Subject: New portable plate cutter

We make welding and cutting equipment and sell it through specialist dealers. Their customers, small steel fabricators and site crews, still cut plate by hand. We want to offer them a portable CNC plasma cutter for flat plate and expect to sell 300 a year. It comes with our 120 A, 400 V three-phase power source, which stands on the floor beside it.

It must cut an area of 1,500 x 2,500 mm at up to 6,000 mm/min, carrying 3 kg of torch and leads. The torch barrel is 35 mm in diameter and the lead 20 mm. The torch must follow warped plate by itself, at 1,200 mm/min and over at least 80 mm of height. With the arc off, it shouldn't sag more than 3 mm at full reach. Some users will add a flame torch later, so oxygen at 15 bar and propane at 1 bar need a way to the torch end.

The user bolts the machine to a steel bench 300 mm high with M8 bolts. The plate lies beside the bench on slats, its top 50 to 100 mm below the bench top. It arrives by crane or forklift, so three sides must stay open.

Two people carry the machine to a van with a 3.4 m bed. No single lift may exceed 50 kg, and the whole machine 100 kg without the power source. It works in steel dust and spatter, from -10 to 50 °C. The controls run from a 230 V socket on 200 W. The emergency stop follows ISO 13850, must end arc and motion, and must not let them restart by themselves.

Factory cost should stay under 2,200 dollars without the power source.

We have presses, lathes, mills, saws, lasers, press brakes, welding and a paint line. Our regular suppliers do castings, forgings, mouldings, extrusions, gears, springs, plating, heat treatment and circuit boards.

The designer's answer:

**What hangs out over the plate**

The brief wants 1,500 mm of reach with three sides open. A portal on two rails would hardly sag, but its second rail closes the far side and has to be set parallel over 2.5 m at every new site. I take one rail along the near side and accept the overhang.

On one rail, either a fixed arm carries a travelling torch, or the whole arm slides. A fixed arm stays 1.8 m out over the plate during loading, and its motor and cable chain travel above the spatter. I let the beam slide through the carriage. Drawn in, it ends 330 mm from the rail's centreline, or 430 with its gas fittings. Its drive stays in the housing and its leads run inside it. The price is a tail that sweeps 2 m to the other side.

The torch works from 290 to 1,790 mm off the centreline. I allow 15 kg for the beam, 3 kg for the lifter and 3 kg for torch and leads. At full reach that is 9.81 x (15 x 0.68 + 6 x 1.79) = 205 N m; I design for 220. Rail and carriage, about 64 kg, resist tipping over the rail's edge with only 64 x 9.81 x 0.125 = 78 N m, against about 180 N m. So the bench bolts are essential, and the rail gets two T-slots for M8, 222 mm apart.

**Tracks that two people can carry**

The rail is a hollow 6063-T6 extrusion, 3,000 x 250 x 93 mm with 3 mm walls. The same section in steel would weigh nearly three times as much and break the 50 kg limit. At 300 a year a die pays: it gives the bolt slots, rack ledge, stop slot, screw ports and shaft grooves without machining.

Profiled linear guides would need long machined seats and would eat into the cost. Instead, 10 mm hardened shafts lie in the extruded grooves, their axes 1.5 mm below the surface, so the metal reaches past their middle. Raised lips are rolled down to lock them. The beam, 2,300 x 40 x 92 mm, is made the same way.

The carriage grips the rail's shafts with four wheels on upright axles. The beam sits near the rear pair, so I let that pair bear the whole moment: 220 / 0.247 = 890 N along an axle, about 1.1 kN with its share of the weight. That calls for double-row track rollers with a gothic groove, 42 mm in diameter on 12 mm axles. I estimate 1,600 MPa at the contact, still to be tested. The right-hand wheels sit in eccentrics that take up the play.

The beam runs between four V-rollers 280 mm apart. At full reach the left upper one holds down (147 x 0.54 + 59 x 1.65) / 0.28 = 630 N and the right lower one carries about 840 N. The upper two are set 10 degrees past touch, so that all four stay loaded. With the lower two level, the torch would sag 4 to 5 mm at full reach, where 3 are allowed. So the right lower roller sits in an eccentric like the upper two. It is set before them, until the beam stands 0.4 mm higher over this roller than over the left one. Its load tries to turn the eccentric with 840 x 0.001 = 0.8 N m; at 6 kN the nut's friction holds 6,000 x 0.15 x 0.009 = 8 N m.

These rollers sit on an extruded aluminium tee, screwed to a 12 mm aluminium base by eight M6. If the torch hits something at full reach, 400 N x 1.79 m = 716 N m tries to twist the tee. At 6 kN per screw and a friction of 0.15, on radii that add up to 997 mm, the joint holds about 900 N m. Two dowels locate the tee, one in a hole and one in a slot, so scatter in their spacing can't jam them. Their play could still put the beam about 0.2 mm out of square over 1,500, so the tee is pushed square before tightening.

**Moving 48 kg at 6 m/min**

Belts don't suit spatter, and a screw 2.5 m long is prone to whip, so both long axes use module 1 racks. The Y axis moves 48 kg; 1 m/s² takes 48 N plus friction. A 1.2 N m stepper straight on a pinion of 14 mm radius gives 86 N, which leaves only 38 N for friction, and each 1.8-degree step would move the torch 0.44 mm. Through a 5:1 planetary gearbox it gives 1.2 x 5 x 0.95 / 0.014 = 407 N, and about 200 N at speed. One motor turn is then 17.6 mm, so 100 mm/s needs 341 rpm. The same drive serves X. Encoders would cost more and I leave them out; both long axes find their place from inductive switches. The stops lie 20 mm beyond the cutting area, and the switches trip 12 mm before them.

**Following the plate**

The lifter has a 100 mm stroke on two 12 mm rods, with a Tr12 x 3 screw and a 24 V gear motor. At 400 rpm it moves 20 mm/s. The thread climbs at 5.2 degrees, below the 8.5 degrees of a friction of 0.15, so the torch stays up without a brake. A bought controller reads the arc voltage and limits the motor's current, for a push of about 180 N.

The lifter's caps and slider are all aluminium, so the rods keep their spacing in heat and frost. They are milled from plate and bar, since casting tools would hardly pay at 300 a year.

**Gas and leads through one beam**

The beam has three cells: oxygen pipe above, leads in the middle, fuel pipe below. The brass pipes are 10 mm outside and 5 mm inside; 15 bar stresses them by only 1.5 x 5 / 5 = 1.5 MPa on average. The thick wall is there for the M10 x 1 end threads. Forks in the beam's end caps keep the fittings from turning and vent the pipe cells.

**Housing, supply and stop**

The housing is 1.5 mm sheet steel, cut, bent, welded and powder-coated, which needs only standard tools. The cut edges of base, walls, skirts and rear cover could cut hands, so all are deburred before painting and assembly. Its 49-degree slope faces the operator with the bought CNC. The 24 V supply is rated at 200 W; CNC and drives peak at 15 + 24 x 5 = 135 W. Two force-guided relays in series feed the drives and the arc and gas relays. The stop button drops both, and only a reset button pulls them in again.

**Putting it together, and getting back in**

Shafts and rack go on the rail first. The carriage base, with wheels, beam guide and electrics, rolls on from the rail's end. Then come the Y drive, the beam from the right, and the X drive. Eccentrics and gear mesh are set in the open. Each side window runs out to the housing's back edge, so the housing slides on from the front with the beam in place, and a rear cover shuts it. It comes off the same way for service. Lifter, torch and leads go on last.

**Check against the brief**

- Cutting area 1,500 x 2,500 mm: met, with 20 mm to each stop, once the power source stands clear of the beam's tail.
- 6,000 mm/min with 3 kg: not shown yet; 200 N against about 50 N leaves 150 N for friction, and the drag of preloaded wheels and leads has to be measured.
- Height: met. 90 of the 100 mm lie between the switches, with the nozzle 22 to 112 mm below the bench top, at 1,200 mm/min.
- Sag of 3 mm: not shown yet. I estimate 4 to 5 mm at full reach with the lower rollers level. Setting the right one 0.4 mm higher lifts the torch by 0.4 x 1.93 / 0.28 = 2.8 mm and leaves at most 5 - 2.8 = 2.2. Height control takes that up once the arc burns. The bending of beam, tee, base and wheels behind my estimate still has to be worked out.
- Torch and lead: met, with a 35 mm clamp and 21 mm grommets. Gases: the pipes are in and their joints are to be leak-tested; the flame kit isn't fitted.
- M8 bench bolts: met, with (180 - 78) / 0.236 = 430 N of pull on them. Three open sides: met; the drawn-in fittings overhang the cutting area by 430 - 290 = 140 mm, but with the carriage parked at the rail's rear end, beam and fittings lie behind that area.
- Van: met, but only taken apart. With one stop block off each long axis, the beam draws out to the right and the carriage rolls off the rail's front end. The rail is the longest piece, 3,013 mm over the screw heads.
- Mass: met on estimates of 77 to 85 kg in all, at most 85 + 5 = 90 if the chain round the tail's sweep keeps to 5 kg, and 37 kg for the rail, the heaviest lift after the 38 kg power source; to be weighed.
- 230 V and 200 W: met by calculation; at 85% efficiency the peak draws 135 / 0.85 = 160 W from the socket.
- Dust, spatter and -10 to 50 °C: to be tested. Racks and shafts are uncovered and the beam windows have no seals. Wipers and window brushes have to be added, and the electronics' own heat at 50 °C worked out.
- ISO 13850: circuit laid out for it, to be assessed; if the arc relay's contact welds, the arc burns on, so a second one has to go in series; the chain's stop button is still missed.
- Cost: not costed; parts and work have to be priced against the 2,200 dollars. Rolled-in shafts, open-loop steppers, the same drive on both long axes and bought controllers serve it.

Some weak spots remain. With its fittings the tail reaches 2,034 mm from the centreline. A person needs 500 mm beyond that, 2,534 mm in all, so the power source must stand beyond 2.6 m before the whole area is cut, and nothing interlocks this. People could be crushed there too. So the machine is to come with a chain on posts, not in the model yet, at most 5 kg once it has its own stop button, to mark off the tail's sweep and the 500 mm around it that ISO 13854 asks for a body. Power source and walls stay outside it, and the operator can still step in to the CNC. The tail can hit them there, so a start button outside the chain is needed too. The chain's stop button is still missed, though the carriage's own lies inside the chain. Before release, its socket in the left wall, its lead and its two contacts in series with the first button's have to be worked out; the model doesn't have them. The torch has no breakaway mount, so a hard sideways knock can twist the lifter on the beam; one has to be added at the torch holder.

design.py (build123d, millimetres) builds the pieces and their assembly, and ends with product, the parts list, where each made piece names the folder of its shop programs. Its other words: bodies: what moves as one, the first standing still; joins: how the copies of a body hold; joints: a tree, each at 0 in the pose drawn; stops: copies that meet at the end of a range; couples: gears, screws, belts and cables; followers: pushed along until they touch; cables: drawn only; order: each copy with the way it comes from, and how far; show: about six seconds of the product at work; stands: false if it is held, hung or bolted down; mounted: what a wall, door or bench holds; beside: lies by the product; carries: the load of its use; yearly: how many are made in a year; spec: the ratings, loads, sizes and flows of such a product; drives: what moves each axis; tools: tool points with their payload; unit: two parts of one bought reducer or screw. Part 1 of 4:

FILE: design.py
"""Portable cantilever CNC plasma cutter, 1500 x 2500: rail (Y), carriage, cross beam (X) and torch lifter (Z)."""
import math

from build123d import *


# ---- Threads and standard parts
PITCH = {2: 0.4, 3: 0.5, 4: 0.7, 5: 0.8, 6: 1, 8: 1.25, 10: 1.5}
CLEAR = {3: 3.4, 4: 4.5, 5: 5.5, 6: 6.6, 8: 9}
CAP_HEAD = {2: (3.8, 1.5), 3: (5.5, 2.5), 4: (7, 3), 5: (8.5, 4), 6: (10, 5), 8: (13, 6)}  # ISO 4762: head, key
SUNK_HEAD = 2.24  # ISO 10642: head over thread
WASHER = {5: (5.3, 10, 1), 6: (6.4, 12, 1.6)}  # ISO 7089
TOOTHED_WASHER = (4.3, 8, 0.5)  # DIN 6798
CLINCH_HOLE, STANDOFF_D, STANDOFF_H = 5.4, 4.2, 8
LEAD_IN, SMALL_LEAD_IN, PIN_PRESS = 0.5, 0.3, 0.02  # pins are pressed into holes from an undersize reamer
DOWEL_PLAY, DOWEL_SLOT_PLAY, DOWEL_SLOT_RUN = 0.02, 0.03, 2  # a pair of ISO 2338 m6 dowels slips into one reamed hole and one slot

# ---- Rail
TABLE_H = 300  # the user's table, to which four M8 x 45 T-bolts hold the rail
RAIL_L, RAIL_W, RAIL_H = 3000, 250, 93
RIDGE_X, LEDGE_X, LEDGE_Z = 107, 99, 80
RIDGE_FLUTE = [(3, -1.5), (5, 0)]  # half width and height of the flute along each ridge
DECK_X, DECK_Z, ARCH_X = 95, 75, 66
RECESS_X, RECESS_Z, FOOT_X = 76, 41, 92
RAIL_WALL, RAIL_WEB, DIE_R = 3, 2.5, 0.5
RAIL_WEBS = [((35, 42), (18, 90)), ((75, 42), (84, 74)), ((76, 42.75), (113, 42.75))]
BOLT_SLOT_X = 111
BOLT_SLOT = [(4.3, 0), (4.3, 3.5), (9.5, 3.5), (9.5, 9.5), (5, 12)]  # half width and depth, for a DIN 186 M8 T-bolt with its head of 18 x 5.5
SIDE_SLOT = [(4.1, 0), (4.1, 3), (8, 3), (8, 6), (4, 11)]  # slot 8 of aluminium profiles
RAIL_PORTS = [(113, 72, -110), (95, 14, 80)]  # M6 screw ports: x, z, and the way that each opens
END_PLATE_T = 3
RAIL_PORT_DEEP, RAIL_RACK_DEEP, PORT_DEEP = 16, 10, 12  # tapped depths
SHAFT_D, SHAFT_SUNK, SHAFT_Z = 10, 1.5, 82
SHAFT_X = RAIL_W / 2 - SHAFT_SUNK
OPEN_GROOVE, LIPS, SHAFT_SHORT = SHAFT_D + 0.3, (15, 0.5), 1  # as extruded: the shaft slides in, and the raised lips are rolled down on it

# ---- Racks and drives
MODULE, PRESSURE_ANGLE, BACKLASH = 1, 20, 0.1
TOOTH_PITCH = math.pi * MODULE
Y_RACK_TEETH, X_RACK_TEETH, RACK_H, RACK_W = 860, 645, 12, 10
RACK_LINE = RACK_H - MODULE
RACK_HOLE_Y, RACK_HOLE_PITCH = 4.8, 170
Y_RACK_HOLES = [Y_RACK_TEETH * TOOTH_PITCH / 2 + (k - 7.5) * RACK_HOLE_PITCH for k in range(16)]
X_RACK_HOLES = [X_RACK_TEETH * TOOTH_PITCH / 2 + (k - 5.5) * RACK_HOLE_PITCH for k in range(12)]
PINION_TEETH, PINION_W, HUB_D, HUB_L, HUB_SCREW_Z = 28, 12, 25, 16, 7
PINION_R = MODULE * PINION_TEETH / 2
GEARBOX_D, GEARBOX_L, GEARBOX_FLANGE, GEARBOX_RATIO = 60, 70, 23, 5
GEARBOX_PILOT, GEARBOX_PCD, GEARBOX_THREAD = 40, 52, 5  # PLE60 output face
OUTPUT_D, OUTPUT_L, OUTPUT_SHOULDER = 14, 35, 5
KEY_W, KEY_L, KEY_Z, KEY_FLOOR, KEYWAY_TO, KEYWAY_R = 5, 25, 19, 4, 9.3, 0.6  # DIN 6885 on a 14 shaft, the hub's corners rounder for the quench
NEMA_S, NEMA_L, NEMA_HOLES, NEMA_PILOT, NEMA_FRONT, NEMA_REAR = 56.4, 56, 47.14, 38.1, 5, 14  # NEMA 23
MOTOR_SHAFT_D, NEMA_SHAFT_L, NEMA_LEADS_Z = 8, 21, -47.6
HUB_CLAMP_D, HUB_CLAMP_AT = 24, (7.5, 4, -61)  # the gearbox's slit input hub and the seat of its screw
DRIVE_PLATE = (64, 110, 5)
DRIVE_SCREWS = [(x, y) for x in (-18, 18) for y in (-43, 43)]
MESH_SLOT, PINION_WINDOW = 4, 36

# ---- Carriage: its origin is under the middle of the housing's front edge
CARRIAGE_Y, CARRIAGE_Z = 1080, RAIL_H + 4
HOUSING_W, HOUSING_L, HOUSING_H = 370, 465, 281
KNEE_Z, ROOF_FRONT, ROOF_REAR, SHOULDER_Z = 108, 150, 400, 213
SHEET, HOOD_R, CORNER_R = 1.5, 3, 2
HOUSING_PROFILE = [(0, 0), (0, KNEE_Z), (ROOF_FRONT, HOUSING_H), (ROOF_REAR, HOUSING_H), (HOUSING_L, SHOULDER_Z), (HOUSING_L, 0)]
SLOPE = math.degrees(math.atan2(HOUSING_H - KNEE_Z, ROOF_FRONT))
MIDDLE = HOUSING_L / 2
HOOD_W = HOUSING_W - 2 * SHEET
BASE_T, BASE_PLAY, BASE_EDGE_TAPPED = 12, 1, 11  # the housing slides on from the front until it butts on the base
BASE_W, BASE_L = HOOD_W - BASE_PLAY, HOUSING_L - SHEET
HOOD_SCREWS_X, WALL_SCREWS_Y, WALL_SLOT = (-108, 108), (60, 425), 6.5
WINDOW_AT, WINDOW = (396, 98), (68, 130)
LIP_Z, COVER_H, COVER_SCREW_Z, COVER_FLANGE_Z = 194, 210, 203, (14, 192)  # the back is open below the hood's lip, and a cover shuts it
COVER_DEEP = HOUSING_L - WINDOW_AT[0] - WINDOW[0] / 2
SHIELD_STUDS = [(168, 245), (408, 245), (288, 145), (336, 40), (76, 40)]  # for the flame cutter's heat shield
LOUVRE_L, LOUVRE_W, LOUVRE_H = 70, 12, 5
REAR_LOUVRES = [(x, z) for x in (-105, 0, 105) for z in (130, 152, 174)]
SIDE_LOUVRES = [(y, z) for y in (195, 290) for z in (125, 147, 169)]
INLET_AT, INLET_CUT = (105, 85), (27.5, 47.5)  # IEC C14 with switch and fuse
EARTH_AT, LIFTER_SOCKET_AT, PLASMA_SOCKET_AT = (155, 60), (215, 80), (255, 80)
BASE_EARTH_AT, LUG_T, LUG_L, EARTH_NUT_H, TAG_T = (-165, 95), 0.8, 18, 3.2, 0.5
STOP_BUTTON_AT, RESET_BUTTON_AT, STOP_BUTTON_D = (250, 225), (200, 225), 22
INLET_MOUTH, INLET_PINS = (0, -13.5), [(-7, -15.5), (7, -15.5), (0, -11.5)]
CORD_D, CORD_BOOT = 7, (0, -45, 10.5)  # the mains cord, and where it leaves its angled C13 plug
CLIP_W, CLIP_T, CLIP_LINING, CLIP_REACH = 9, 1, 1.5, 11  # DIN 3016
WALL_PLUG_AT, WALL_PLUG_D, WALL_PLUG_L = (-560, 700), 37, 55  # CEE 7/7
GX = {12: (15, 9.5, 9.6, 14, 34, 6.5), 16: (19, 11.5, 13.2, 18, 39, 7.5)}  # flange, front, bore, nut, plug length, back
GX_HOLE = {12: 12.2, 16: 16.2}
GX_PINS = {12: (6, 5.4, 0.8, 3.5), 16: (7, 8, 1, 4.5)}  # pins round the middle one, their circle, diameter and solder cup
SKIRT_T, SKIRT_H, SKIRT_L, SKIRT_X, SKIRT_FOOT = 2, 37, 457, 183, 17
SKIRT_NOTCH, SKIRT_SCREW_IN, SKIRT_SCREWS = (6, 110), 11, (-160, -90, 90, 160)
CNC_W, CNC_H, CNC_T, CNC_UP = 310, 202, 5, 112
CNC_CUT, CNC_DEEP = (280, 176), 45
CNC_SCREWS = [(x, y) for x in (-148, 148) for y in (-94, 94)]
CNC_PORTS = {"limits": -90, "height": -30, "outputs": 15, "power": 55, "motors": 105}  # along its back
CNC_PORT_Y, CNC_PLUG = 20, 14
SCREEN_AT, SCREEN, SCREEN_RIM = (-49, 17), (155, 86), 6
KEYPADS, KEYPAD_PITCH, KEYCAP = {(91, 44): 4, (91, -24): 3}, 18, 15  # rows of number keys and of jog keys
FUNCTION_PITCH, FUNCTION_Y = 20.5, -69
START_X, HALT_X, LAMP_X, USB_X = 57, 85, 103, 124
THC_Y, THC_W, THC_L, THC_H, THC_LEAN, THC_FOOT = 158, 260, 188, 74, 26, 4
THC_SCREWS = [(x, y) for x in (-115, 115) for y in (22, 170)]
THC_PORTS, THC_PORT_Z = {"lifter": -75, "arc": -50, "control": -25, "power": 0}, 55
THC_KNOBS = [(-40, 57), (0, 32), (46, 57)]
ROOF_HOLE_AT = (-38, 378)
GROMMET, SMALL_GROMMET, GROMMET_LIP = (28, 21, 33), (8, 5.4, 11), 2  # hole, bore, flange

# ---- Rollers of the beam and wheels of the carriage
ROLLER_D, ROLLER_W, ROLLER_BORE, ROLLER_RING, ROLLER_VEE = 30, 14, 10, 16.5, 120  # LV20/10
WHEEL_D, WHEEL_W, WHEEL_BORE, WHEEL_RING = 42, 19, 12, 19  # LFR5301-10: the rear pair alone bears the beam's 220 N m, about 1 kN along the axle
WHEEL_ARCH, WHEEL_CONTACT = 5.5, 30  # radius and contact angle of its gothic groove
ROLLER_REACH, WHEEL_REACH = 18.1, 24  # from their axes to a 10 shaft's
BUSHES = {ROLLER_BORE: (16, 22, 19), WHEEL_BORE: (18, 28, 24)}  # shank, collar and flats, by the axle
BUSH_L, COLLAR_H, COLLAR_RIM, THROW = 11, 7, 1, 1  # the shank ends short of the thinnest 12 mm stock
BUSH_PLAY, SHIM_T, SPACER_D, SPACER_BORE, SPACER_L, AXLE_L = 0.04, 1, 18, 10.2, 20, 55
AXLE_WASHER = (10.5, 25, 4)  # DIN 7349
WHEEL_WASHER, WHEEL_SHIM, WHEEL_AXLE_L = (13, 35, 5), (12.1, 18, 0.5), 40  # DIN 6340 and DIN 988
SHOULDER_SCREW = {10: (8, 13, 2.8, 16, 7, 5), 12: (10, 16, 3.5, 18, 9, 6)}  # ISO 7379: thread, its length, undercut, head, its height, key
FLANGE_NUT = {8: (13, 17.9, 1.2), 10: (15, 21.8, 1.5)}  # DIN 6923: flats, flange, its rim
WHEEL_X, WHEEL_IN = SHAFT_X + WHEEL_REACH, 28
Y_WHEELS = [(side * WHEEL_X, y) for side in (-1, 1) for y in (WHEEL_IN, HOUSING_L - WHEEL_IN)]

# ---- Beam: its origin is the lower front corner of its left end
BEAM_L, BEAM_W, BEAM_H = 2300, 40, 92
BEAM_X, BEAM_Y, BEAM_Z = -1520, 378, 55
BEAM_WALL, BEAM_LAND, BEAM_WEB = 3, 6, 2
BEAM_LINES_Z, BEAM_LINE = (13, 73), (3, 0.8)  # two shallow grooves along its front
BEAM_LEDGE = BEAM_H - RACK_H
BEAM_SHAFT_Y = 28
BEAM_SHAFTS_Z = (SHAFT_SUNK, BEAM_H - SHAFT_SUNK)
BEAM_PORTS, PORT_SLIT = [(6.5, 6.5, 45), (7.5, 73, 0)], 7.5  # M4 screw ports
BEAM_CAP_T, CAP_SLOT = 2, 6
TIE_W, TIE_T, TIE_HEAD = 4.8, 1.3, 5
PIPE_D, PIPE_WALL, PIPE_OUT, PIPE_THREAD = 10, 2.5, 8, 10  # ends M10 x 1
PIPE_PLAY, PIPE_SEAL, FITTING_FLATS, FORK_PLAY = 0.3, (5, 8.8, 1), 14, 0.2
PIPE_L = BEAM_L + 2 * (PIPE_PLAY + PIPE_OUT)
VALVE_PLUG_D, VALVE_BORE = 7, 4
OXYGEN_AT, FUEL_AT, LEAD_AT, CONTROL_AT = (20, 73), (20, 14), (20, 47), (30, 27)
GUIDE_L, GUIDE_H, GUIDE_FOOT, GUIDE_T, GUIDE_R = 340, 180, 70, 12, 1.5
GUIDE_Y = BEAM_Y - 7
GUIDE_WAY_AT, GUIDE_WAY_D = (-70, 24), 10  # for the X sensors' leads
GUIDE_SCREWS, GUIDE_DOWELS, DOWEL_D = [(x, -52) for x in (-150, -50, 50, 150)], [(-100, -40), (100, -40)], 6
HEEL, HEEL_T, HEEL_SCREWS = 42, 10, [(side * x, 34) for side in (-1, 1) for x in (100, 162)]  # the guide's foot runs on under the rollers
GUARD, GUARD_GAP, GUARD_NOTCH, GUARD_SCREWS_Z = (92, 150, 2), 6, (13, 26), (45, 150)
GATE_Z, GATE_H = BEAM_Z + BEAM_H / 2, BEAM_H + 2 * GUARD_GAP  # behind the beam each window opens to the back, so the housing comes off with the beam in
X_ROLLERS = [(x, BEAM_Z + z) for z in (BEAM_SHAFTS_Z[0] - ROLLER_REACH, BEAM_SHAFTS_Z[1] + ROLLER_REACH) for x in (-140, 140)]
Y_PINION_X = -RIDGE_X + RACK_LINE + PINION_R
X_PINION_Z = BEAM_Z + BEAM_LEDGE + RACK_LINE + PINION_R
Y_RACK_FROM = CARRIAGE_Y + MIDDLE - 371 * TOOTH_PITCH
X_RACK_FROM = -BEAM_X - 446 * TOOTH_PITCH
RAIL_RACK_HOLES = [Y_RACK_FROM + at for at in Y_RACK_HOLES]

# ---- Travel and stops
OVERRUN = 20  # from the edge of the cutting area to the stop; the dog covers the limit sensor for the last 12
Y_RANGE, X_RANGE, Z_RANGE = (-1065 - OVERRUN, 1435 + OVERRUN), (-450 - OVERRUN, 1050 + OVERRUN), (-70, 30)
BRACKET_L, BRACKET_H, BRACKET_FOOT, BRACKET_T, BRACKET_GAP = 100, 70, 24, 3, 22
BRACKET_SCREWS = [(-35, 16), (35, 16)]
POST_Z, POST_D, POST_L, POST_THREAD = 56, 16, 18, 8
DOG, DOG_SCREWS = (60, 20, 10), [(-12, 0), (12, 0)]
SENSOR, SENSOR_X, SENSOR_SCREWS, SENSOR_WAY_D = (30, 18, 10), 26, [(9, -5.5), (9, 5.5)], 4.5
DOG_REACH = (POST_D + DOG[0]) / 2
SIDE_SLOT_Z = CARRIAGE_Z - POST_Z
X_DOG_Z = BASE_T + POST_Z - BEAM_Z
Y_DOGS = [CARRIAGE_Y + MIDDLE + Y_RANGE[0] - DOG_REACH, CARRIAGE_Y + MIDDLE + Y_RANGE[1] + DOG_REACH]
X_DOGS = [-BEAM_X - X_RANGE[0] + DOG_REACH, -BEAM_X - X_RANGE[1] - DOG_REACH]

# ---- Electrics in the carriage
TRAY = [(-150, 46), (176, 46), (176, 298), (-44, 298), (-44, 170), (-105, 170), (-150, 125)]
TRAY_SCREWS, TRAY_LIFT = [(-140, 56), (166, 56), (166, 160), (70, 288), (-34, 288)], 10
TRAY_Z, UNIT_FOOT = BASE_T + TRAY_LIFT + SHEET, 4
SUPPLY, SUPPLY_AT, SUPPLY_STEP = (215, 115, 30), (48, 108), 17
SUPPLY_SCREWS = [(x, y) for x in (-75, 75) for y in (-25, 25)]
SUPPLY_PLATE, SUPPLY_PLATE_SCREWS, HEAD_ROOM = (246, 70), [(-116, 0), (116, 0)], 10
SUPPLY_TERMINALS = [26.25 - 9.5 * k for k in range(9)]  # L, N, earth, three minus, three plus
DRIVER, DRIVERS_AT, DRIVER_SCREWS = (34, 118, 75), [(102, 235), (150, 235)], [(0, -56), (0, 56)]  # DM542
DRIVER_PORTS = {"signal": -28, "power": 8, "motor": 30}
FILTER, FILTER_AT, FILTER_SCREWS = (40, 45, 26), (-108, 90), [(0, -28), (0, 28)]
BOARD, BOARD_AT = (100, 80, 1.6), (16, 228)
BOARD_SCREWS = [(x, y) for x in (-45, 45) for y in (-35, 35)]
BOARD_TERMINALS = {"J1": (-31, -33), "J2": (-11, -33), "J8": (9, -33), "J6": (29, -33), "J5": (-31, 33), "J3": (-15, 33), "J4": (2, 33), "J7": (28, 33)}

# ---- Lifter: its origin is under the quill's axis
LIFTER_W, LIFTER_D, LIFTER_H, LIFTER_R, LIFTER_DROP = 82, 62, 194, 4, 8
LIFTER_WALL, CAP_T = 2.5, 8
LIFTER_PORTS = [(x, y) for x in (-35.5, 35.5) for y in (-25.5, 25.5)]
CAP_DOWELS, CAP_DOWEL, DOWEL_OUT = [(-25, -28), (25, -28)], (3, 10), 3  # they locate both caps on the body
DOWEL_IN, REAMER_ROOM, CAP_SLOT_DEEP = CAP_DOWEL[1] - DOWEL_OUT, 1.5, DOWEL_OUT + 1
BODY_L = LIFTER_H - 2 * CAP_T
MOUNT_W, MOUNT_H, MOUNT_T = 80, 100, 10
MOUNT_SCREWS, MOUNT_RIB = [(x, z) for x in (-25, 25) for z in (15, 85)], (15, 6)
MOUNT_SINK = (10, 5.5)
MOUNT_BOLTS = [(x, z) for x in (-25, 25) for z in (28, 59)]  # their round heads lie inside the beam's front wall, close to its webs
BOLT_ACCESS_D = 12  # in the beam's back
LIFTER_X = BEAM_L - LIFTER_W / 2
LIFT_MOTOR_D, LIFT_GEAR_L, LIFT_CAN_L, LIFT_END_L = 42, 41.5, 55, 12
LIFT_BOSS_D, LIFT_BOSS_H, LIFT_PCD, LIFT_SHAFT_L, SHAFT_FLAT = 25, 2.5, 32, 22, 3
LIFT_SEAT, CAP_SINK = (LIFT_BOSS_D, LIFT_BOSS_H + 0.2), (8, 4.2)
CAP_SOCKET_AT, CAP_SOCKET_ROOM, CAP_PANEL = (25, 18.5), 16, 2
CAP_WIRE_AT, CAP_WIRE_ROOM = (-25, 19), 13
ROD_D, ROD_X, ROD_SEAT, ROD_PLAY = 12, 26.5, 5, 0.02
RODS, ROD_L = [(-ROD_X, 0), (ROD_X, 0)], BODY_L + 2 * ROD_SEAT - 0.4
BLOCK_W, BLOCK_BACK, BLOCK_H, BLOCK_BORE, BLOCK_SCREWS = 30, 23, 30, 19, [(0, -15.5), (0, 15.5)]
BLOCK_SPIGOT, PILOT_PLAY = 4, 0.02  # it centres the bearing in the top cap, on the motor's axis
BEARING_D, BEARING_W, BEARING_RING = 22, 7, 12.5  # 608
BLOCK_Z = LIFTER_H - CAP_T - BLOCK_H
RETAINER_T, RETAINER_HOLE = 3, 17
COUPLING_D, COUPLING_L, COUPLING_NOSE, COUPLING_SCREWS, KEY_HOLE = 18, 24, 12, (4.5, 17), 7
SCREW_D, SCREW_LEAD, SCREW_L, JOURNAL_L = 12, 3, 138, 15  # Tr12 x 3
NUT_D, NUT_L, NUT_FLANGE, NUT_PCD, NUT_BORE = 18, 20, (30, 4), 24, 12.5  # bore: D4 of DIN 103
SLIDER = (74, 24, BODY_L + Z_RANGE[0] - Z_RANGE[1])  # its two towers rise beside the bearing block
SLIDER_CHANNEL, SLIDER_WEB = 32, 31
SLIDER_Z = CAP_T - Z_RANGE[0]
ROD_BUSH = (ROD_D + 0.03, 14, 15)  # ISO 3547, one at each end of each tower
QUILL_D, QUILL_L, QUILL_SPIGOT, QUILL_BORE, QUILL_DEEP, QUILL_SCREWS_X = 30, 120, 5, 13.5, 98, (-9, 9)
QUILL_PLAY, SPIGOT_PLAY, QUILL_TAPPED, QUILL_WAY = 0.1, 0.05, 12, 30.5
STRIP_W, STRIP_L, STRIP_T, STRIP_Z = 30, 167, 2, 9
STRIP_TONGUE, TONGUE_AT, TONGUE_HOLE = [(0.9, -5), (1.9, -3.5), (1.9, 0)], (0, BLOCK_BACK + STRIP_T / 2), (4.5, 4.5)  # it stands in the bottom cap
STRIP_SCREWS, BLOCK_TAPPED = [(-7, 14), (7, 14)], 8  # in the bearing block's back
SWITCH, SWITCH_HOLES, SWITCH_TABS = (19.8, 10.2, 6.4), 9.5, (-8, 0.8, 8)
SWITCH_SLOT, SWITCH_NUT = (3, 2.2), (4, 1.6)  # run and width of a setting slot; flats and height of an ISO 4032 M2
LEVER_HINGE, LEVER_LIFT, LEVER_SWING, LEVER_W = (-8.6, 7.6, 3.2), 12.5, 10.5, 3.6
LEVER_ROLLER_AT, LEVER_ROLLER_D, PLUNGER_AT = (16, 3.4), 4.8, (-2.5, 6.3, 3.2)
LEVER_PRESSED = (7, 14.4)  # the roller's crown on the cam, midway between tripping and the lever's own stop
CAM_AT, CAM_T, CAM_SCREWS, CAM_SINK, CAM_TAPPED = (-14, 16), 10, [(0, -6), (0, 6)], (6, 3.5), 7
CAM_FACE, CAM_BACK, CAM_FLAT, CAM_RAMP = 8, 5, 10, (5, 9)
CAM_RIDE = 4  # a roller trips on the ramp and rides this far on the flat before the slider lands: 5 of overrun
SWITCH_X = CAM_AT[0] + CAM_FACE + LEVER_PRESSED[1]
SWITCHES_Z = [SLIDER_Z + CAM_AT[1] + end + way * (CAM_RIDE - CAM_FLAT / 2 + LEVER_PRESSED[0]) for end, way in zip(Z_RANGE, (1, -1))]

# ---- Torch
TORCH_D, TORCH_L, TORCH_REACH, TORCH_BELOW, CUP_H = 35, 365, 72, 137, 43
CLAMP_T, CLAMP_W, CLAMP_RING, CLAMP_GAP, CLAMP_EAR, CLAMP_SCREW_X = 16, 56, 45, 1, 12, 23
HOLDER_BACK, HOLDER_END_D, HOLDER_SEAT, HOLDER_TAPPED, CLAMP_SEAT_D = 24, 40, 4, 12, 7.5
LEAD_D, CONTROL_D = 20, 5
UNION_FLATS, UNION_THREAD = 22, 16
UNION_AT, UNION_TURN = (-940, 1115, UNION_FLATS / 2), 230
PILOT_LUG_AT = (-1035, 1180)  # the torch lead's pilot wire

# ---- Inverter: its origin is on the floor under the middle of its front
INVERTER_AT = (-1378, 1760)
INVERTER_W, INVERTER_L, INVERTER_H, INVERTER_FOOT = 320, 660, 575, 40
INVERTER_BROW, INVERTER_CHIN, INVERTER_RIM, INVERTER_SEAM = 30, 150, 10, 390
HANDLE_W, HANDLE_H, HANDLES_Y = 200, 72, (48, 612)
INVERTER_FEET = [(x, y) for x in (-120, 120) for y in (70, 330, 590)]
INVERTER_PANEL_Z = 508
INVERTER_SOCKETS = [(x, INVERTER_BROW, 95) for x in (-80, 0, 80)]  # torch, pilot and trigger
INVERTER_PORTS = {"signal": (-30, 150), "mains": (-95, 230), "air": (-95, 100), "work": (40, 100)}  # on its back
DIVIDER, DIVIDER_AT, DIVIDER_SCREWS = (110, 80, 40), (0, 330), [(-62, 0), (62, 0)]  # on its back
DIVIDER_PORTS, DIVIDER_GLAND = {"carriage": -30, "nozzle": 0, "inverter": 30}, 14
WORK_LEAD_D, WORK_CLAMP_AT, WORK_CLAMP_W = 12, (-1850, 2700), 26  # 25 mm2

UP, DOWN, LEFT, RIGHT, FRONT, BACK = (0, 0, 1), (0, 0, -1), (-1, 0, 0), (1, 0, 0), (0, -1, 0), (0, 1, 0)
LOW = (Align.CENTER, Align.CENTER, Align.MIN)
HIGH = (Align.CENTER, Align.CENTER, Align.MAX)


def frame(origin, z=(0, 0, 1), x=None):
    """A place whose own z and x axes point the given ways."""
    return Location(Plane(origin=origin, z_dir=z, x_dir=x or ((0, 1, 0) if z[0] else (1, 0, 0))))


def bolt_circle(d, start=45, count=4):
    return [(d / 2 * math.cos(a), d / 2 * math.sin(a)) for a in (math.radians(start + 360 * k / count) for k in range(count))]


def both_sides(half):
    """An outline that is symmetric about its upright axis, from its right half."""
    return [*half, *[(-x, y) for x, y in reversed(half)]]


def about(centre, points):
    return [(centre[0] + x, centre[1] + y) for x, y in points]


def anticlockwise(points):
    area = sum(a[0] * b[1] - b[0] * a[1] for a, b in zip(points, [*points[1:], points[0]]))
    return list(points) if area > 0 else list(points)[::-1]


def turned(*profile):
    """A piece revolved about z from its half section of (radius, z) corners."""
    with BuildPart() as piece:
        with BuildSketch(Plane.XZ):
            Polygon(*anticlockwise(profile), align=None)
        revolve(axis=Axis.Z)
    return piece.part


def screw_port(thread, opens, slit=0):
    """The void of an extruded screw port: the tap's core size, open over 60 degrees."""
    core = thread - PITCH[thread]
    with BuildSketch() as port:
        Circle(core / 2)
        Rectangle(slit or thread + 0.6, core / 2, rotation=opens, align=(Align.MIN, Align.CENTER))
    return port.sketch


def dowel_slot(at, d):
    """The seat of a pair's second dowel: close across the line of the two, and free along it."""
    with BuildSketch() as slot:
        with Locations(at):
            SlotCenterToCenter(DOWEL_SLOT_RUN, d + DOWEL_SLOT_PLAY)
    return slot.sketch


def raised_lips():
    """What stands proud of the face on both sides of an open groove; the shaft's axis is the origin, and y points out."""
    with BuildSketch() as lips:
        with Locations((0, SHAFT_SUNK)):
            Rectangle(*LIPS, align=(Align.CENTER, Align.MIN))
    return lips.sketch


# ======== Rail
def rail_half_outline():
    with BuildSketch() as half:
        with BuildLine():
            Polyline((0, RAIL_H), (0, RECESS_Z), (RECESS_X, RECESS_Z), (FOOT_X, 0), (RAIL_W / 2, 0), (RAIL_W / 2, RAIL_H),
                     (RIDGE_X, RAIL_H), (RIDGE_X, LEDGE_Z), (LEDGE_X, LEDGE_Z), (DECK_X, DECK_Z), (ARCH_X, DECK_Z))
            TangentArc((0, RAIL_H), (ARCH_X, DECK_Z), tangent=(1, 0))
        make_face()
        Polygon(*about((BOLT_SLOT_X, 0), both_sides(BOLT_SLOT)), align=None, mode=Mode.SUBTRACT)
        Polygon(*about(((RIDGE_X + RAIL_W / 2) / 2, RAIL_H), both_sides(RIDGE_FLUTE)), align=None, mode=Mode.SUBTRACT)
    return half.sketch


def rail_section(rolled):
    side, deck, floor = RAIL_W / 2 - RAIL_WALL, DECK_Z - RAIL_WALL, RECESS_Z + RAIL_WALL
    sole = BOLT_SLOT[-1][1] + RAIL_WALL
    heel = FOOT_X + RAIL_WALL - (FOOT_X - RECESS_X) * sole / RECESS_Z
    with BuildSketch() as hollow:  # seven cells between the webs and one in each ridge
        with BuildLine():
            Polyline((0, RAIL_H - RAIL_WALL), (0, floor), (RECESS_X + 2, floor), (heel, sole), (side, sole), (side, deck), (ARCH_X - 1, deck))
            TangentArc((0, RAIL_H - RAIL_WALL), (ARCH_X - 1, deck), tangent=(1, 0))
        make_face()
        with Locations((RIDGE_X + RAIL_WALL, LEDGE_Z - 2)):
            Rectangle(5.5, RAIL_H + RIDGE_FLUTE[0][1] - RAIL_WALL - LEDGE_Z + 2, align=Align.MIN)
        for a, b in RAIL_WEBS:
            SlotCenterPoint((Vector(a) + Vector(b)) / 2, b, RAIL_WEB, mode=Mode.SUBTRACT)
        casing = both_sides([(SIDE_SLOT[2][0] + RAIL_WALL, 0), (SIDE_SLOT[3][0] + RAIL_WALL, SIDE_SLOT[3][1] + 1), (SIDE_SLOT[4][0] + 1.5, SIDE_SLOT[4][1] + RAIL_WALL)])
        Polygon(*[(RAIL_W / 2 - deep, SIDE_SLOT_Z + up) for up, deep in casing], align=None, mode=Mode.SUBTRACT)
        with Locations(*[port[:2] for port in RAIL_PORTS]):
            Circle(6, mode=Mode.SUBTRACT)
    with BuildSketch() as section:
        add(rail_half_outline())
        add(hollow.sketch, mode=Mode.SUBTRACT)
        Polygon(*[(RAIL_W / 2 - deep, SIDE_SLOT_Z + up) for up, deep in both_sides(SIDE_SLOT)], align=None, mode=Mode.SUBTRACT)
        fillet([corner for corner in section.vertices() if corner.X > 1], DIE_R)
        if not rolled:
            add(Pos(SHAFT_X, SHAFT_Z) * Rot(0, 0, -90) * raised_lips())
        with Locations((SHAFT_X, SHAFT_Z)):
            Circle((SHAFT_D if rolled else OPEN_GROOVE) / 2, mode=Mode.SUBTRACT)
        for x, z, opens in RAIL_PORTS:
            add(Pos(x, z) * screw_port(6, opens), mode=Mode.SUBTRACT)
        mirror(about=Plane.YZ)
    return section.sketch


def make_rail(rolled=True):
    with BuildPart() as rail:
        extrude(Plane.XZ * rail_section(rolled), amount=RAIL_L, dir=(0, 1, 0))
        with Locations(*RAIL_END_HOLES):
            Cylinder(3, RAIL_PORT_DEEP, align=HIGH, mode=Mode.SUBTRACT)
        with Locations(*[(RACK_HOLE_Y - RIDGE_X, y, LEDGE_Z) for y in RAIL_RACK_HOLES]):
            Cylinder(2, RAIL_RACK_DEEP, align=HIGH, mode=Mode.SUBTRACT)
    return rail.part


def make_rail_end_plate():
    with BuildPart() as plate:
        with BuildSketch() as outline:
            add(rail_half_outline())
            fillet([corner for corner in outline.vertices() if corner.X > 1], 1)
            with Locations(*[port[:2] for port in RAIL_PORTS]):
                Circle(CLEAR[6] / 2, mode=Mode.SUBTRACT)
            mirror(about=Plane.YZ)
        extrude(amount=END_PLATE_T, dir=(0, 0, 1))
    return plate.part


def round_bar(d, length, edge=0.3):
    with BuildPart() as bar:
        Cylinder(d / 2, length, align=LOW)
        chamfer(bar.edges().filter_by(GeomType.CIRCLE), edge)
    return bar.part


def make_rail_shaft():
    return round_bar(SHAFT_D, RAIL_L - 2 * SHAFT_SHORT)


def rack(teeth, holes):
    """It begins and ends in the middle of a gap."""
    flank = math.tan(math.radians(PRESSURE_ANGLE))
    root, length = RACK_LINE - 1.25 * MODULE, teeth * TOOTH_PITCH
    tooth = both_sides([(TOOTH_PITCH / 4 - (y - RACK_LINE) * flank, y) for y in (root, RACK_H)])
    with BuildPart() as bar:
        with BuildSketch():
            Polygon((0, 0), (length, 0), (length, root), *[point for k in range(teeth) for point in about((length - (k + 0.5) * TOOTH_PITCH, 0), tooth)], (0, root), align=None)
            with Locations(*[(x, RACK_HOLE_Y) for x in holes]):
                Circle(CLEAR[4] / 2, mode=Mode.SUBTRACT)
        extrude(amount=RACK_W)
    return bar.part


def make_y_rack():
    return rack(Y_RACK_TEETH, Y_RACK_HOLES)


def make_x_rack():
    return rack(X_RACK_TEETH, X_RACK_HOLES)


# ======== Carriage frame
def base_tapped_holes():
    """The holes through the base, by their thread."""
    return {4: [*TRAY_SCREWS, BASE_EARTH_AT, *SKIRT_HOLES],
            5: [*about((Y_PINION_X, MIDDLE), DRIVE_SCREWS), *about((0, BEAM_Y + BEAM_W + BRACKET_GAP), BRACKET_SCREWS),
                *[(-RAIL_W / 2 - BRACKET_GAP - out, MIDDLE + along) for along, out in BRACKET_SCREWS]],
            6: about((0, GUIDE_Y), GUIDE_SCREWS + HEEL_SCREWS)}


def make_carriage_base():
    with BuildPart() as base:
        with BuildSketch():
            with Locations((0, SHEET + BASE_L / 2)):
                RectangleRounded(BASE_W, BASE_L, 5)
            with Locations((Y_PINION_X, MIDDLE)):
                Circle(PINION_WINDOW / 2, mode=Mode.SUBTRACT)
            with Locations(*SENSOR_WAYS):
                Circle(SENSOR_WAY_D / 2, mode=Mode.SUBTRACT)
        extrude(amount=BASE_T)
        for d, places in BASE_SEATS.items():
            with Locations(*places):
                CounterSinkHole(d / 2, d / 2 + LEAD_IN, BASE_T, 90)
        for thread, places in base_tapped_holes().items():
            with Locations(*places):
                Hole(thread / 2)
        with Locations(*BASE_EDGE_HOLES):
            Cylinder(2, BASE_EDGE_TAPPED, align=HIGH, mode=Mode.SUBTRACT)
    return base.part


def bent_angle(foot, leg, thickness):
    """The section of an angle bent at one thickness: its heel at the origin, foot along x and leg along y."""
    with BuildSketch() as section:
        Polygon((0, 0), (foot, 0), (foot, thickness), (thickness, thickness), (thickness, leg), (0, leg), align=None)
        fillet(section.vertices().sort_by_distance((thickness, thickness))[0], thickness)
        fillet(section.vertices().sort_by_distance((0, 0))[0], 2 * thickness)
    return section.sketch


def make_skirt():
    with BuildPart() as skirt:
        extrude(Plane.YZ * bent_angle(SKIRT_FOOT, SKIRT_H, SKIRT_T), amount=SKIRT_L / 2, both=True)
        fillet(skirt.edges().filter_by(Axis.Y).group_by(Axis.Z)[-1], CORNER_R)
        with BuildSketch():
            with Locations((0, SKIRT_FOOT)):  # room for the stop bracket
                Rectangle(SKIRT_NOTCH[1], 2 * SKIRT_NOTCH[0])
            with Locations(*[(x, SKIRT_SCREW_IN) for x in SKIRT_SCREWS]):
                Circle(CLEAR[4] / 2)
        extrude(amount=SKIRT_T, mode=Mode.SUBTRACT)
    return skirt.part


def guide_section():
    with BuildSketch() as tee:
        Rectangle(GUIDE_FOOT, GUIDE_T, align=(Align.MAX, Align.MIN))
        Rectangle(HEEL, HEEL_T, align=Align.MIN)
        Rectangle(GUIDE_T, GUIDE_H, align=(Align.MAX, Align.MIN))
        fillet(tee.vertices(), GUIDE_R)
    return tee.sketch


def make_beam_guide():
    with BuildPart() as guide:
        extrude(Plane.YZ * guide_section(), amount=GUIDE_L / 2, both=True)
        with BuildSketch(Plane.XZ):
            with Locations(GUIDE_DRIVE_AT):
                Circle(PINION_WINDOW / 2)
            with Locations(*GUIDE_DRIVE_SCREWS):
                Circle(2.5)
            with Locations(GUIDE_WAY_AT):
                Circle(GUIDE_WAY_D / 2)
        extrude(amount=GUIDE_T, mode=Mode.SUBTRACT)
        with BuildSketch():
            with Locations(*GUIDE_SCREWS, *HEEL_SCREWS):
                Circle(CLEAR[6] / 2)
        extrude(amount=GUIDE_T, mode=Mode.SUBTRACT)
        extrude(dowel_slot(GUIDE_DOWELS[1], DOWEL_D), amount=GUIDE_T, mode=Mode.SUBTRACT)
        chamfer(guide.edges(Select.LAST).group_by(Axis.Z)[0], LEAD_IN)
        with Locations(frame((*GUIDE_DOWELS[0], 0), DOWN)):
            CounterSinkHole((DOWEL_D + DOWEL_PLAY) / 2, (DOWEL_D + DOWEL_PLAY) / 2 + LEAD_IN, GUIDE_T, 90)
        for d, places in GUIDE_SEATS.items():
            with Locations(*places):
                CounterSinkHole(d / 2, d / 2 + LEAD_IN, GUIDE_T, 90)
        with Locations(*GUARD_HOLES):
            Cylinder(2, BASE_EDGE_TAPPED, align=HIGH, mode=Mode.SUBTRACT)
    return guide.part


def make_beam_guard():
    """Behind each window it keeps fingers from the rollers."""
    with BuildPart() as guard:
        with BuildSketch() as outline:
            with Locations((BEAM_Y + BEAM_W / 2, BEAM_Z + BEAM_H / 2)):
                Rectangle(*GUARD[:2])
                Rectangle(BEAM_W + 2 * GUARD_GAP, BEAM_H + 2 * GUARD_GAP, mode=Mode.SUBTRACT)
            with Locations((BEAM_Y + BEAM_W, BEAM_Z + X_DOG_Z)):
                Rectangle(*GUARD_NOTCH, align=(Align.MIN, Align.CENTER), mode=Mode.SUBTRACT)
            fillet(outline.vertices(), CORNER_R)
            with Locations(*[(GUIDE_Y - GUIDE_T / 2, z) for z in GUARD_SCREWS_Z]):
                Circle(CLEAR[4] / 2, mode=Mode.SUBTRACT)
        extrude(amount=GUARD[2])
    return guard.part


def bush_profile(axle):
    seat, collar, _ = BUSHES[axle]
    r = (seat - BUSH_PLAY) / 2
    return [(0, -BUSH_L), (r - LEAD_IN, -BUSH_L), (r, LEAD_IN - BUSH_L), (r, 0), (collar / 2, 0),
            (collar / 2, COLLAR_H - LEAD_IN), (collar / 2 - LEAD_IN, COLLAR_H), (0, COLLAR_H)]


def make_plain_bush():
    with BuildPart() as bush:
        add(turned(*bush_profile(ROLLER_BORE)))
        with Locations((0, 0, COLLAR_H)):
            CounterSinkHole(ROLLER_BORE / 2, ROLLER_BORE / 2 + LEAD_IN, counter_sink_angle=90)
    return bush.part


def eccentric(axle):
    """A spanner turns it until the roller has no play; the axle's nut then clamps it."""
    _, collar, flats = BUSHES[axle]
    with BuildPart() as bush:
        add(turned(*bush_profile(axle)))
        with BuildSketch(Plane.XY.offset(COLLAR_RIM)):
            Circle(collar)
            RegularPolygon(flats / 2, 6, major_radius=False, mode=Mode.SUBTRACT)
        extrude(amount=COLLAR_H, mode=Mode.SUBTRACT)
        with Locations((THROW, 0, COLLAR_H)):
            CounterSinkHole(axle / 2, axle / 2 + LEAD_IN, counter_sink_angle=90)
    return bush.part


def make_eccentric_bush():
    """The right lower one is set first and lifts the beam there by 0.4, against the sag. With the beam balanced in its guide the upper two
    are then set 10 degrees past touch, so that all four rollers stay loaded at full reach. All three are drawn in mid-throw."""
    return eccentric(ROLLER_BORE)


def make_wheel_eccentric():
    """Its collar lies on top of the base, under the nut, so both are worked from above."""
    return eccentric(WHEEL_BORE)


def make_roller_spacer():
    with BuildPart() as spacer:
        add(round_bar(SPACER_D, SPACER_L, LEAD_IN))
        Hole(SPACER_BORE / 2)
    return spacer.part


def make_drive_plate():
    """Carries a gearbox; its slots set the pinion's mesh, on a paper strip at the rack's highest spot."""
    with BuildPart() as plate:
        with BuildSketch():
            RectangleRounded(*DRIVE_PLATE[:2], 5)
            Circle(GEARBOX_PILOT / 2 + 0.1, mode=Mode.SUBTRACT)
            with Locations(*DRIVE_SCREWS):
                SlotCenterToCenter(MESH_SLOT, CLEAR[5], mode=Mode.SUBTRACT)
        extrude(amount=DRIVE_PLATE[2])
        with Locations(*[(x, y, DRIVE_PLATE[2]) for x, y in bolt_circle(GEARBOX_PCD)]):
            CounterSinkHole(CLEAR[GEARBOX_THREAD] / 2, SUNK_HEAD * GEARBOX_THREAD / 2, counter_sink_angle=90)
    return plate.part


def pinion_tooth():
    base = PINION_R * math.cos(math.radians(PRESSURE_ANGLE))
    root, tip = PINION_R - 1.25 * MODULE, PINION_R + MODULE

    def involute(r):
        angle = math.acos(min(base / r, 1))
        return math.tan(angle) - angle

    def flank_point(r, side):
        angle = (TOOTH_PITCH / 2 - BACKLASH) / (2 * PINION_R) + involute(PINION_R) - involute(r)
        return (r * math.cos(angle), side * r * math.sin(angle))

    with BuildSketch() as tooth:
        with BuildLine():
            for side in (-1, 1):
                Spline(*[flank_point(base + (tip - base) * k / 5, side) for k in range(6)])
            ThreePointArc(flank_point(tip, -1), (tip, 0), flank_point(tip, 1))
            Polyline(flank_point(base, 1), flank_point(root - 1, 1), flank_point(root - 1, -1), flank_point(base, -1))
        make_face()
    return tooth.sketch


def keyway_section():
    with BuildSketch() as keyway:
        Rectangle(KEYWAY_TO, KEY_W, align=(Align.MIN, Align.CENTER))
        fillet(keyway.vertices().group_by(Axis.X)[-1], KEYWAY_R)
    return keyway.sketch


def make_pinion():
    tooth = pinion_tooth()
    with BuildPart() as pinion:
        Cylinder(HUB_D / 2, HUB_L, align=LOW)
        chamfer(pinion.edges().sort_by(Axis.Z)[0], LEAD_IN)
        with BuildSketch(Plane.XY.offset(HUB_L)):
            Circle(PINION_R - 1.25 * MODULE)
            with PolarLocations(0, PINION_TEETH):
                add(tooth)
        extrude(amount=PINION_W)
        with Locations(frame((0, 0, 0), (0, 0, -1))):
            CounterSinkHole(OUTPUT_D / 2, OUTPUT_D / 2 + LEAD_IN, counter_sink_angle=90)
        extrude(keyway_section(), amount=HUB_L + PINION_W, dir=UP, mode=Mode.SUBTRACT)
        with Locations(frame((0, 0, HUB_SCREW_Z), (0, 1, 0))):
            Cylinder(2.5, HUB_D, align=LOW, mode=Mode.SUBTRACT)
    return pinion.part


def make_stop_bracket():
    with BuildPart() as bracket:
        extrude(Plane.YZ * bent_angle(BRACKET_FOOT, BRACKET_H, BRACKET_T), amount=BRACKET_L / 2, both=True)
        fillet(bracket.edges().filter_by(Axis.Y).group_by(Axis.Z)[-1], CORNER_R)
        with Locations(*BRACKET_SCREWS):
            Hole(CLEAR[5] / 2)
        with BuildSketch(Plane.XZ):
            with Locations((0, POST_Z)):
                Circle(CLEAR[8] / 2)
            with Locations(*BRACKET_SENSOR_HOLES):
                Circle(1.5)
        extrude(amount=-BRACKET_T, mode=Mode.SUBTRACT)
    return bracket.part


def make_stop_post():
    with BuildPart() as post:
        add(round_bar(POST_D, POST_L, LEAD_IN))
        Hole(POST_THREAD / 2)
    return post.part


def make_limit_dog():
    """It stays over the limit sensor all the way to the stop post."""
    with BuildPart() as dog:
        Box(*DOG, align=LOW)
        with Locations(*[(x, y, DOG[2]) for x, y in DOG_SCREWS]):
            CounterSinkHole(CLEAR[6] / 2, SUNK_HEAD * 3, counter_sink_angle=90)
    return dog.part


def make_tray():
    with BuildPart() as tray:
        with BuildSketch() as outline:
            Polygon(*TRAY, align=None)
            fillet(outline.vertices(), 4)
            with Locations(*TRAY_SCREWS):
                Circle(CLEAR[4] / 2, mode=Mode.SUBTRACT)
            with Locations(*about(SUPPLY_AT, SUPPLY_SCREWS)):
                Circle(HEAD_ROOM / 2, mode=Mode.SUBTRACT)
            with Locations(*TRAY_NUTS):
                Circle(CLINCH_HOLE / 2, mode=Mode.SUBTRACT)
            with Locations(*about(BOARD_AT, BOARD_SCREWS)):
                Circle(STANDOFF_D / 2, mode=Mode.SUBTRACT)
        extrude(amount=SHEET)
    return tray.part


def make_supply_plate():
    """The supply is screwed to it from below; with two screws from above, both come out through the CNC's opening."""
    with BuildPart() as plate:
        with BuildSketch():
            RectangleRounded(*SUPPLY_PLATE, 4)
            with Locations(*SUPPLY_SCREWS, *SUPPLY_PLATE_SCREWS):
                Circle(CLEAR[4] / 2, mode=Mode.SUBTRACT)
        extrude(amount=SHEET)
    return plate.part


def make_relay_board():
    with BuildPart() as board:
        Box(*BOARD, align=LOW)
        with Locations(*BOARD_SCREWS):
            Hole(1.6)
    return board.part


# ======== Housing
def housing_outline(inset=0):
    with BuildSketch() as outline:
        Polygon(*anticlockwise([(0, -inset), *HOUSING_PROFILE[1:-1], (HOUSING_L, -inset)]), align=None)
        if inset:
            offset(amount=-inset, kind=Kind.INTERSECTION)
        fillet([corner for corner in outline.vertices() if corner.Y > 1], HOOD_R + SHEET - inset)
    return outline.sketch


def louvre():
    """What a louvre tool pushes out of a face at z = 0; it is open toward -y."""
    with BuildPart() as hood:
        with BuildSketch(Plane.YZ):
            Polygon((-LOUVRE_W / 2, 0), (LOUVRE_W / 2, 0), (-LOUVRE_W / 2, LOUVRE_H), align=None)
        extrude(amount=LOUVRE_L / 2, both=True)
        with BuildSketch(Plane.XZ):
            Polygon(*both_sides([(LOUVRE_L / 2, 0), (LOUVRE_L / 2 - LOUVRE_H, LOUVRE_H)]), align=None)
        extrude(amount=LOUVRE_W, both=True, mode=Mode.INTERSECT)
        Box(LOUVRE_L, LOUVRE_W, SHEET, align=HIGH)
    return hood.part


def make_hood():
    """Front, slope, roof, shoulder and the lip for the rear cover, bent from one blank."""
    with BuildPart() as hood:
        with BuildSketch(Plane.YZ):
            add(housing_outline())
            add(housing_outline(SHEET), mode=Mode.SUBTRACT)
            with Locations((HOUSING_L, 0)):
                Rectangle(4 * SHEET, 2 * LIP_Z, mode=Mode.SUBTRACT)
        extrude(amount=HOOD_W / 2, both=True)
        with BuildSketch(Plane(ON_SLOPE)):
            Rectangle(*CNC_CUT)
            with Locations(*CNC_SCREWS):
                Circle(CLINCH_HOLE / 2)
        extrude(amount=-SHEET, mode=Mode.SUBTRACT)
        with BuildSketch(Plane.XY.offset(HOUSING_H)):
            with Locations(*about((0, THC_Y), THC_SCREWS)):
                Circle(CLEAR[4] / 2)
            with Locations(ROOF_HOLE_AT):
                Circle(GROMMET[0] / 2)
        extrude(amount=-SHEET, mode=Mode.SUBTRACT)
        with BuildSketch(Plane.XZ):
            with Locations(*[(x, BASE_T / 2) for x in HOOD_SCREWS_X]):
                Circle(CLEAR[4] / 2)
        extrude(amount=-SHEET, mode=Mode.SUBTRACT)
        with Locations(*LIP_HOLES):
            Cylinder(CLINCH_HOLE / 2, SHEET, align=HIGH, mode=Mode.SUBTRACT)
    return hood.part


def make_rear_cover():
    """It lies outside up. Its flanges go inside the walls and shut the windows behind the beam"""
    form, (low, high) = louvre(), COVER_FLANGE_Z
    with BuildPart() as cover:
        with BuildSketch(Plane.XZ.offset(-low)):
            add(Pos(BASE_W / 2, SHEET) * Rot(0, 0, 180) * bent_angle(BASE_W / 2, COVER_DEEP + SHEET, SHEET))
            mirror(about=Plane.YZ)
        extrude(amount=high - low, dir=BACK)
        Box(BASE_W - 4 * SHEET, COVER_H, SHEET, align=(Align.CENTER, Align.MIN, Align.MIN))
        for d, places in COVER_HOLES.items():
            with Locations(*places):
                Hole(d / 2)
        with Locations(*[(x, z, SHEET) for x, z in REAR_LOUVRES]):
            add(form)
            add(Pos(0, 0, -SHEET) * form, mode=Mode.SUBTRACT)
    return cover.part


def wall_outline():
    with BuildSketch() as wall:
        add(housing_outline())
        with Locations(WINDOW_AT):
            Rectangle(*WINDOW, mode=Mode.SUBTRACT)
        with Locations((HOUSING_L, GATE_Z)):
            Rectangle(2 * COVER_DEEP + WINDOW[0], GATE_H, mode=Mode.SUBTRACT)
        with Locations(*[(y, BASE_T / 2) for y in WALL_SCREWS_Y]):
            SlotOverall(WALL_SLOT, CLEAR[4], mode=Mode.SUBTRACT)
    return wall.sketch


def make_right_wall():
    with BuildPart() as wall:
        extrude(wall_outline(), amount=SHEET, dir=(0, 0, 1))
        with Locations(*SHIELD_STUDS):
            Hole(2.5)
    return wall.part

def make_left_wall():
    """It lies outside up, so its x runs toward the carriage's front."""
    form = louvre()
    with BuildPart() as wall:
        with BuildSketch():
            add(wall_outline())
            with Locations(INLET_AT):
                Rectangle(*INLET_CUT, mode=Mode.SUBTRACT)
            with Locations(*[(y, BASE_T / 2) for y in CLIP_SCREWS_Y]):
                SlotOverall(WALL_SLOT, CLEAR[4], mode=Mode.SUBTRACT)
            for at, d in LEFT_WALL_HOLES:
                with Locations(at):
                    Circle(d / 2, mode=Mode.SUBTRACT)
            mirror(about=Plane.YZ, mode=Mode.REPLACE)
        extrude(amount=SHEET, dir=(0, 0, 1))
        with Locations(*[(-y, z, SHEET) for y, z in SIDE_LOUVRES]):
            add(form)
            add(Pos(0, 0, -SHEET) * form, mode=Mode.SUBTRACT)
    return wall.part


# ======== Beam
def beam_outline():
    with BuildSketch() as outline:
        Polygon((0, 0), (BEAM_W, 0), (BEAM_W, BEAM_H), (RACK_W, BEAM_H), (RACK_W, BEAM_LEDGE), (0, BEAM_LEDGE), align=None)
        fillet(outline.vertices().sort_by_distance((RACK_W, BEAM_LEDGE))[1:], 1.5)
    return outline.sketch


def beam_section(rolled):
    back, top, step, land = BEAM_W - BEAM_WALL, BEAM_H - 10, RACK_W + BEAM_LAND, BEAM_W - BEAM_LAND
    seat = PIPE_D / 2 + PIPE_PLAY
    floor, lower, upper, cheek = FUEL_AT[1] - seat, FUEL_AT[1] + seat, OXYGEN_AT[1] - seat, OXYGEN_AT[0] - seat
    with BuildSketch() as hollow:  # a cell each for fuel pipe, leads and oxygen pipe, with thicker lands for the threads
        Polygon((BEAM_WALL, BEAM_WALL), (15, BEAM_WALL), (18, floor), (land, floor), (land, lower), (BEAM_WALL, lower), align=None)
        Polygon((BEAM_WALL, lower + BEAM_WEB), (back, lower + BEAM_WEB), (back, upper - BEAM_WEB), (BEAM_WALL, upper - BEAM_WEB), align=None)
        Polygon((cheek, upper), (back, upper), (back, top), (23, top), (21, top + 7), (step, top + 7), (step, BEAM_LEDGE), (cheek, BEAM_LEDGE - BEAM_WALL), align=None)
        rib = seat + BEAM_WEB / 2
        with Locations((FUEL_AT[0] - rib, lower - seat / 2), (FUEL_AT[0] + rib, lower - seat / 2), (OXYGEN_AT[0] + rib, upper + seat / 2)):
            SlotCenterToCenter(seat + 1, BEAM_WEB, rotation=90, mode=Mode.SUBTRACT)  # ribs cradle the pipes from end to end
        fillet([corner for corner in hollow.vertices() if abs(corner.X - FUEL_AT[0]) > PIPE_D], DIE_R)
        with Locations(BEAM_PORTS[0][:2]):
            Circle(4.4, mode=Mode.SUBTRACT)
        Rectangle(*BEAM_PORTS[0][:2], align=Align.MIN, mode=Mode.SUBTRACT)
    with BuildSketch() as section:
        add(beam_outline())
        add(hollow.sketch, mode=Mode.SUBTRACT)
        for z in BEAM_LINES_Z:
            Polygon((0, z - BEAM_LINE[0] / 2), (BEAM_LINE[1], z), (0, z + BEAM_LINE[0] / 2), align=None, mode=Mode.SUBTRACT)
        if not rolled:
            add([Pos(BEAM_SHAFT_Y, z) * Rot(0, 0, turn) * raised_lips() for z, turn in zip(BEAM_SHAFTS_Z, (180, 0))])
        with Locations(*[(BEAM_SHAFT_Y, z) for z in BEAM_SHAFTS_Z]):
            Circle((SHAFT_D if rolled else OPEN_GROOVE) / 2, mode=Mode.SUBTRACT)
        for y, z, opens in BEAM_PORTS:
            add(Pos(y, z) * screw_port(4, opens, PORT_SLIT), mode=Mode.SUBTRACT)
    return section.sketch


def make_beam(rolled=True):
    with BuildPart() as beam:
        extrude(Plane.YZ * beam_section(rolled), amount=BEAM_L, dir=(1, 0, 0))
        with Locations(*BEAM_END_HOLES):
            Cylinder(2, PORT_DEEP, align=HIGH, mode=Mode.SUBTRACT)
        with Locations(*BEAM_RACK_HOLES):
            Cylinder(2, BEAM_LAND, align=HIGH, mode=Mode.SUBTRACT)
        with Locations(*BEAM_DOG_HOLES):
            Cylinder(3, BEAM_LAND, align=HIGH, mode=Mode.SUBTRACT)
        with Locations(*BEAM_BOLT_HOLES):
            CounterBoreHole(CLEAR[6] / 2, BOLT_ACCESS_D / 2, BEAM_LAND, BEAM_W)
    return beam.part


def make_beam_shaft():
    return round_bar(SHAFT_D, BEAM_L - 2 * SHAFT_SHORT)


def make_beam_cap():
    """Its two forks go over the gas fittings' hexagons, so that a hose nut can't turn them; they also vent the pipes' cells."""
    with BuildPart() as cap:
        extrude(beam_outline(), amount=BEAM_CAP_T, dir=(0, 0, 1))
        with BuildSketch():
            with Locations(FUEL_AT, OXYGEN_AT):
                RegularPolygon((FITTING_FLATS + FORK_PLAY) / 2, 6, major_radius=False)
                Rectangle(BEAM_W, FITTING_FLATS + FORK_PLAY, align=(Align.MIN, Align.CENTER))
        extrude(amount=BEAM_CAP_T, mode=Mode.SUBTRACT)
        with Locations(LEAD_AT):
            Hole(GROMMET[0] / 2)
        with Locations(CONTROL_AT):
            Hole(SMALL_GROMMET[0] / 2)
        with BuildSketch():  # the lifter cable's plug goes through the large hole, and the cable across into its own
            SlotCenterPoint((Vector(LEAD_AT) + Vector(CONTROL_AT)) / 2, CONTROL_AT, CAP_SLOT)
        extrude(amount=BEAM_CAP_T, mode=Mode.SUBTRACT)
        with Locations(*[port[:2] for port in BEAM_PORTS]):
            Hole(CLEAR[4] / 2)
    return cap.part


def make_gas_pipe():
    return make_ring(PIPE_D - 2 * PIPE_WALL, PIPE_D, PIPE_L)


# ======== Lifter
def make_lifter_plate():
    """It lies with the face that meets the beam on top."""
    with BuildPart() as plate:
        with BuildSketch():
            RectangleRounded(MOUNT_W, MOUNT_H, LIFTER_R, align=(Align.CENTER, Align.MIN))
        extrude(amount=MOUNT_T)
        with Locations(*[(x, y, MOUNT_T) for x, y in MOUNT_SCREWS]):
            CounterBoreHole(CLEAR[5] / 2, MOUNT_SINK[0] / 2, MOUNT_SINK[1])
        with Locations(*MOUNT_BOLTS):
            Hole(3)
    return plate.part


def lifter_section():
    with BuildSketch() as section:
        RectangleRounded(LIFTER_W, LIFTER_D, LIFTER_R)
        RectangleRounded(LIFTER_W - 2 * LIFTER_WALL, LIFTER_D - 2 * LIFTER_WALL, LIFTER_R, mode=Mode.SUBTRACT)
        with Locations(*LIFTER_PORTS):
            Circle(4.4)
        with Locations(*[(x, LIFTER_D / 2) for x, _ in MOUNT_SCREWS[::2]]):
            Rectangle(*MOUNT_RIB, align=(Align.CENTER, Align.MAX))
        with Locations(*[(x, -LIFTER_D / 2) for x, _ in CAP_DOWELS]):
            Rectangle(*MOUNT_RIB, align=(Align.CENTER, Align.MIN))
        for x, y in LIFTER_PORTS:
            add(Pos(x, y) * screw_port(4, math.degrees(math.atan2(-2 * y, -x))), mode=Mode.SUBTRACT)
    return section.sketch


def make_lifter_body():
    with BuildPart() as body:
        extrude(lifter_section(), amount=BODY_L, dir=(0, 0, 1))
        with Locations(*BODY_END_HOLES):
            Cylinder(2, PORT_DEEP, align=HIGH, mode=Mode.SUBTRACT)
        with Locations(*BODY_BACK_HOLES):
            Cylinder(2.5, MOUNT_RIB[1], align=HIGH, mode=Mode.SUBTRACT)
        with Locations(*BODY_DOWEL_HOLES):
            Hole((CAP_DOWEL[0] - PIN_PRESS) / 2, DOWEL_IN + REAMER_ROOM)
    return body.part


def rod_seat():
    r = (ROD_D + ROD_PLAY) / 2
    return turned((0, -ROD_SEAT), (r, -ROD_SEAT), (r, -LEAD_IN), (r + LEAD_IN, 0), (0, 0))


def make_top_cap():
    with BuildPart() as cap:
        with BuildSketch():
            RectangleRounded(LIFTER_W, LIFTER_D, LIFTER_R)
        extrude(amount=CAP_T)
        with Locations((0, 0, CAP_T)):
            CounterBoreHole(BEARING_D / 2, LIFT_SEAT[0] / 2, LIFT_SEAT[1])
        with Locations(*LIFTER_PORTS, *bolt_circle(LIFT_PCD)):
            Hole(CLEAR[4] / 2)
        with Locations(*bolt_circle(LIFT_PCD)):  # the motor screws' heads lie above the bearing block
            Cylinder(CAP_SINK[0] / 2, CAP_SINK[1], align=LOW, mode=Mode.SUBTRACT)
        with Locations(*BLOCK_SCREWS):
            Hole(1.5)
        with Locations(frame((0, 0, 0), DOWN)):
            CounterSinkHole(BEARING_D / 2, BEARING_D / 2 + SMALL_LEAD_IN, counter_sink_angle=90)
            with Locations(*RODS):
                add(rod_seat(), mode=Mode.SUBTRACT)
        with Locations(CAP_DOWELS[0]):
            Hole((CAP_DOWEL[0] + DOWEL_PLAY) / 2, DOWEL_OUT + REAMER_ROOM)
        extrude(dowel_slot(CAP_DOWELS[1], CAP_DOWEL[0]), amount=CAP_SLOT_DEEP, mode=Mode.SUBTRACT)
        with Locations(CAP_SOCKET_AT):  # GX12 socket
            Hole(GX_HOLE[12] / 2)
            Cylinder(CAP_SOCKET_ROOM / 2, CAP_T - CAP_PANEL, align=LOW, mode=Mode.SUBTRACT)
        with Locations(CAP_WIRE_AT):  # grommet of the motor's lead
            Hole(SMALL_GROMMET[0] / 2)
            Cylinder(CAP_WIRE_ROOM / 2, CAP_T - CAP_PANEL, align=LOW, mode=Mode.SUBTRACT)
    return cap.part
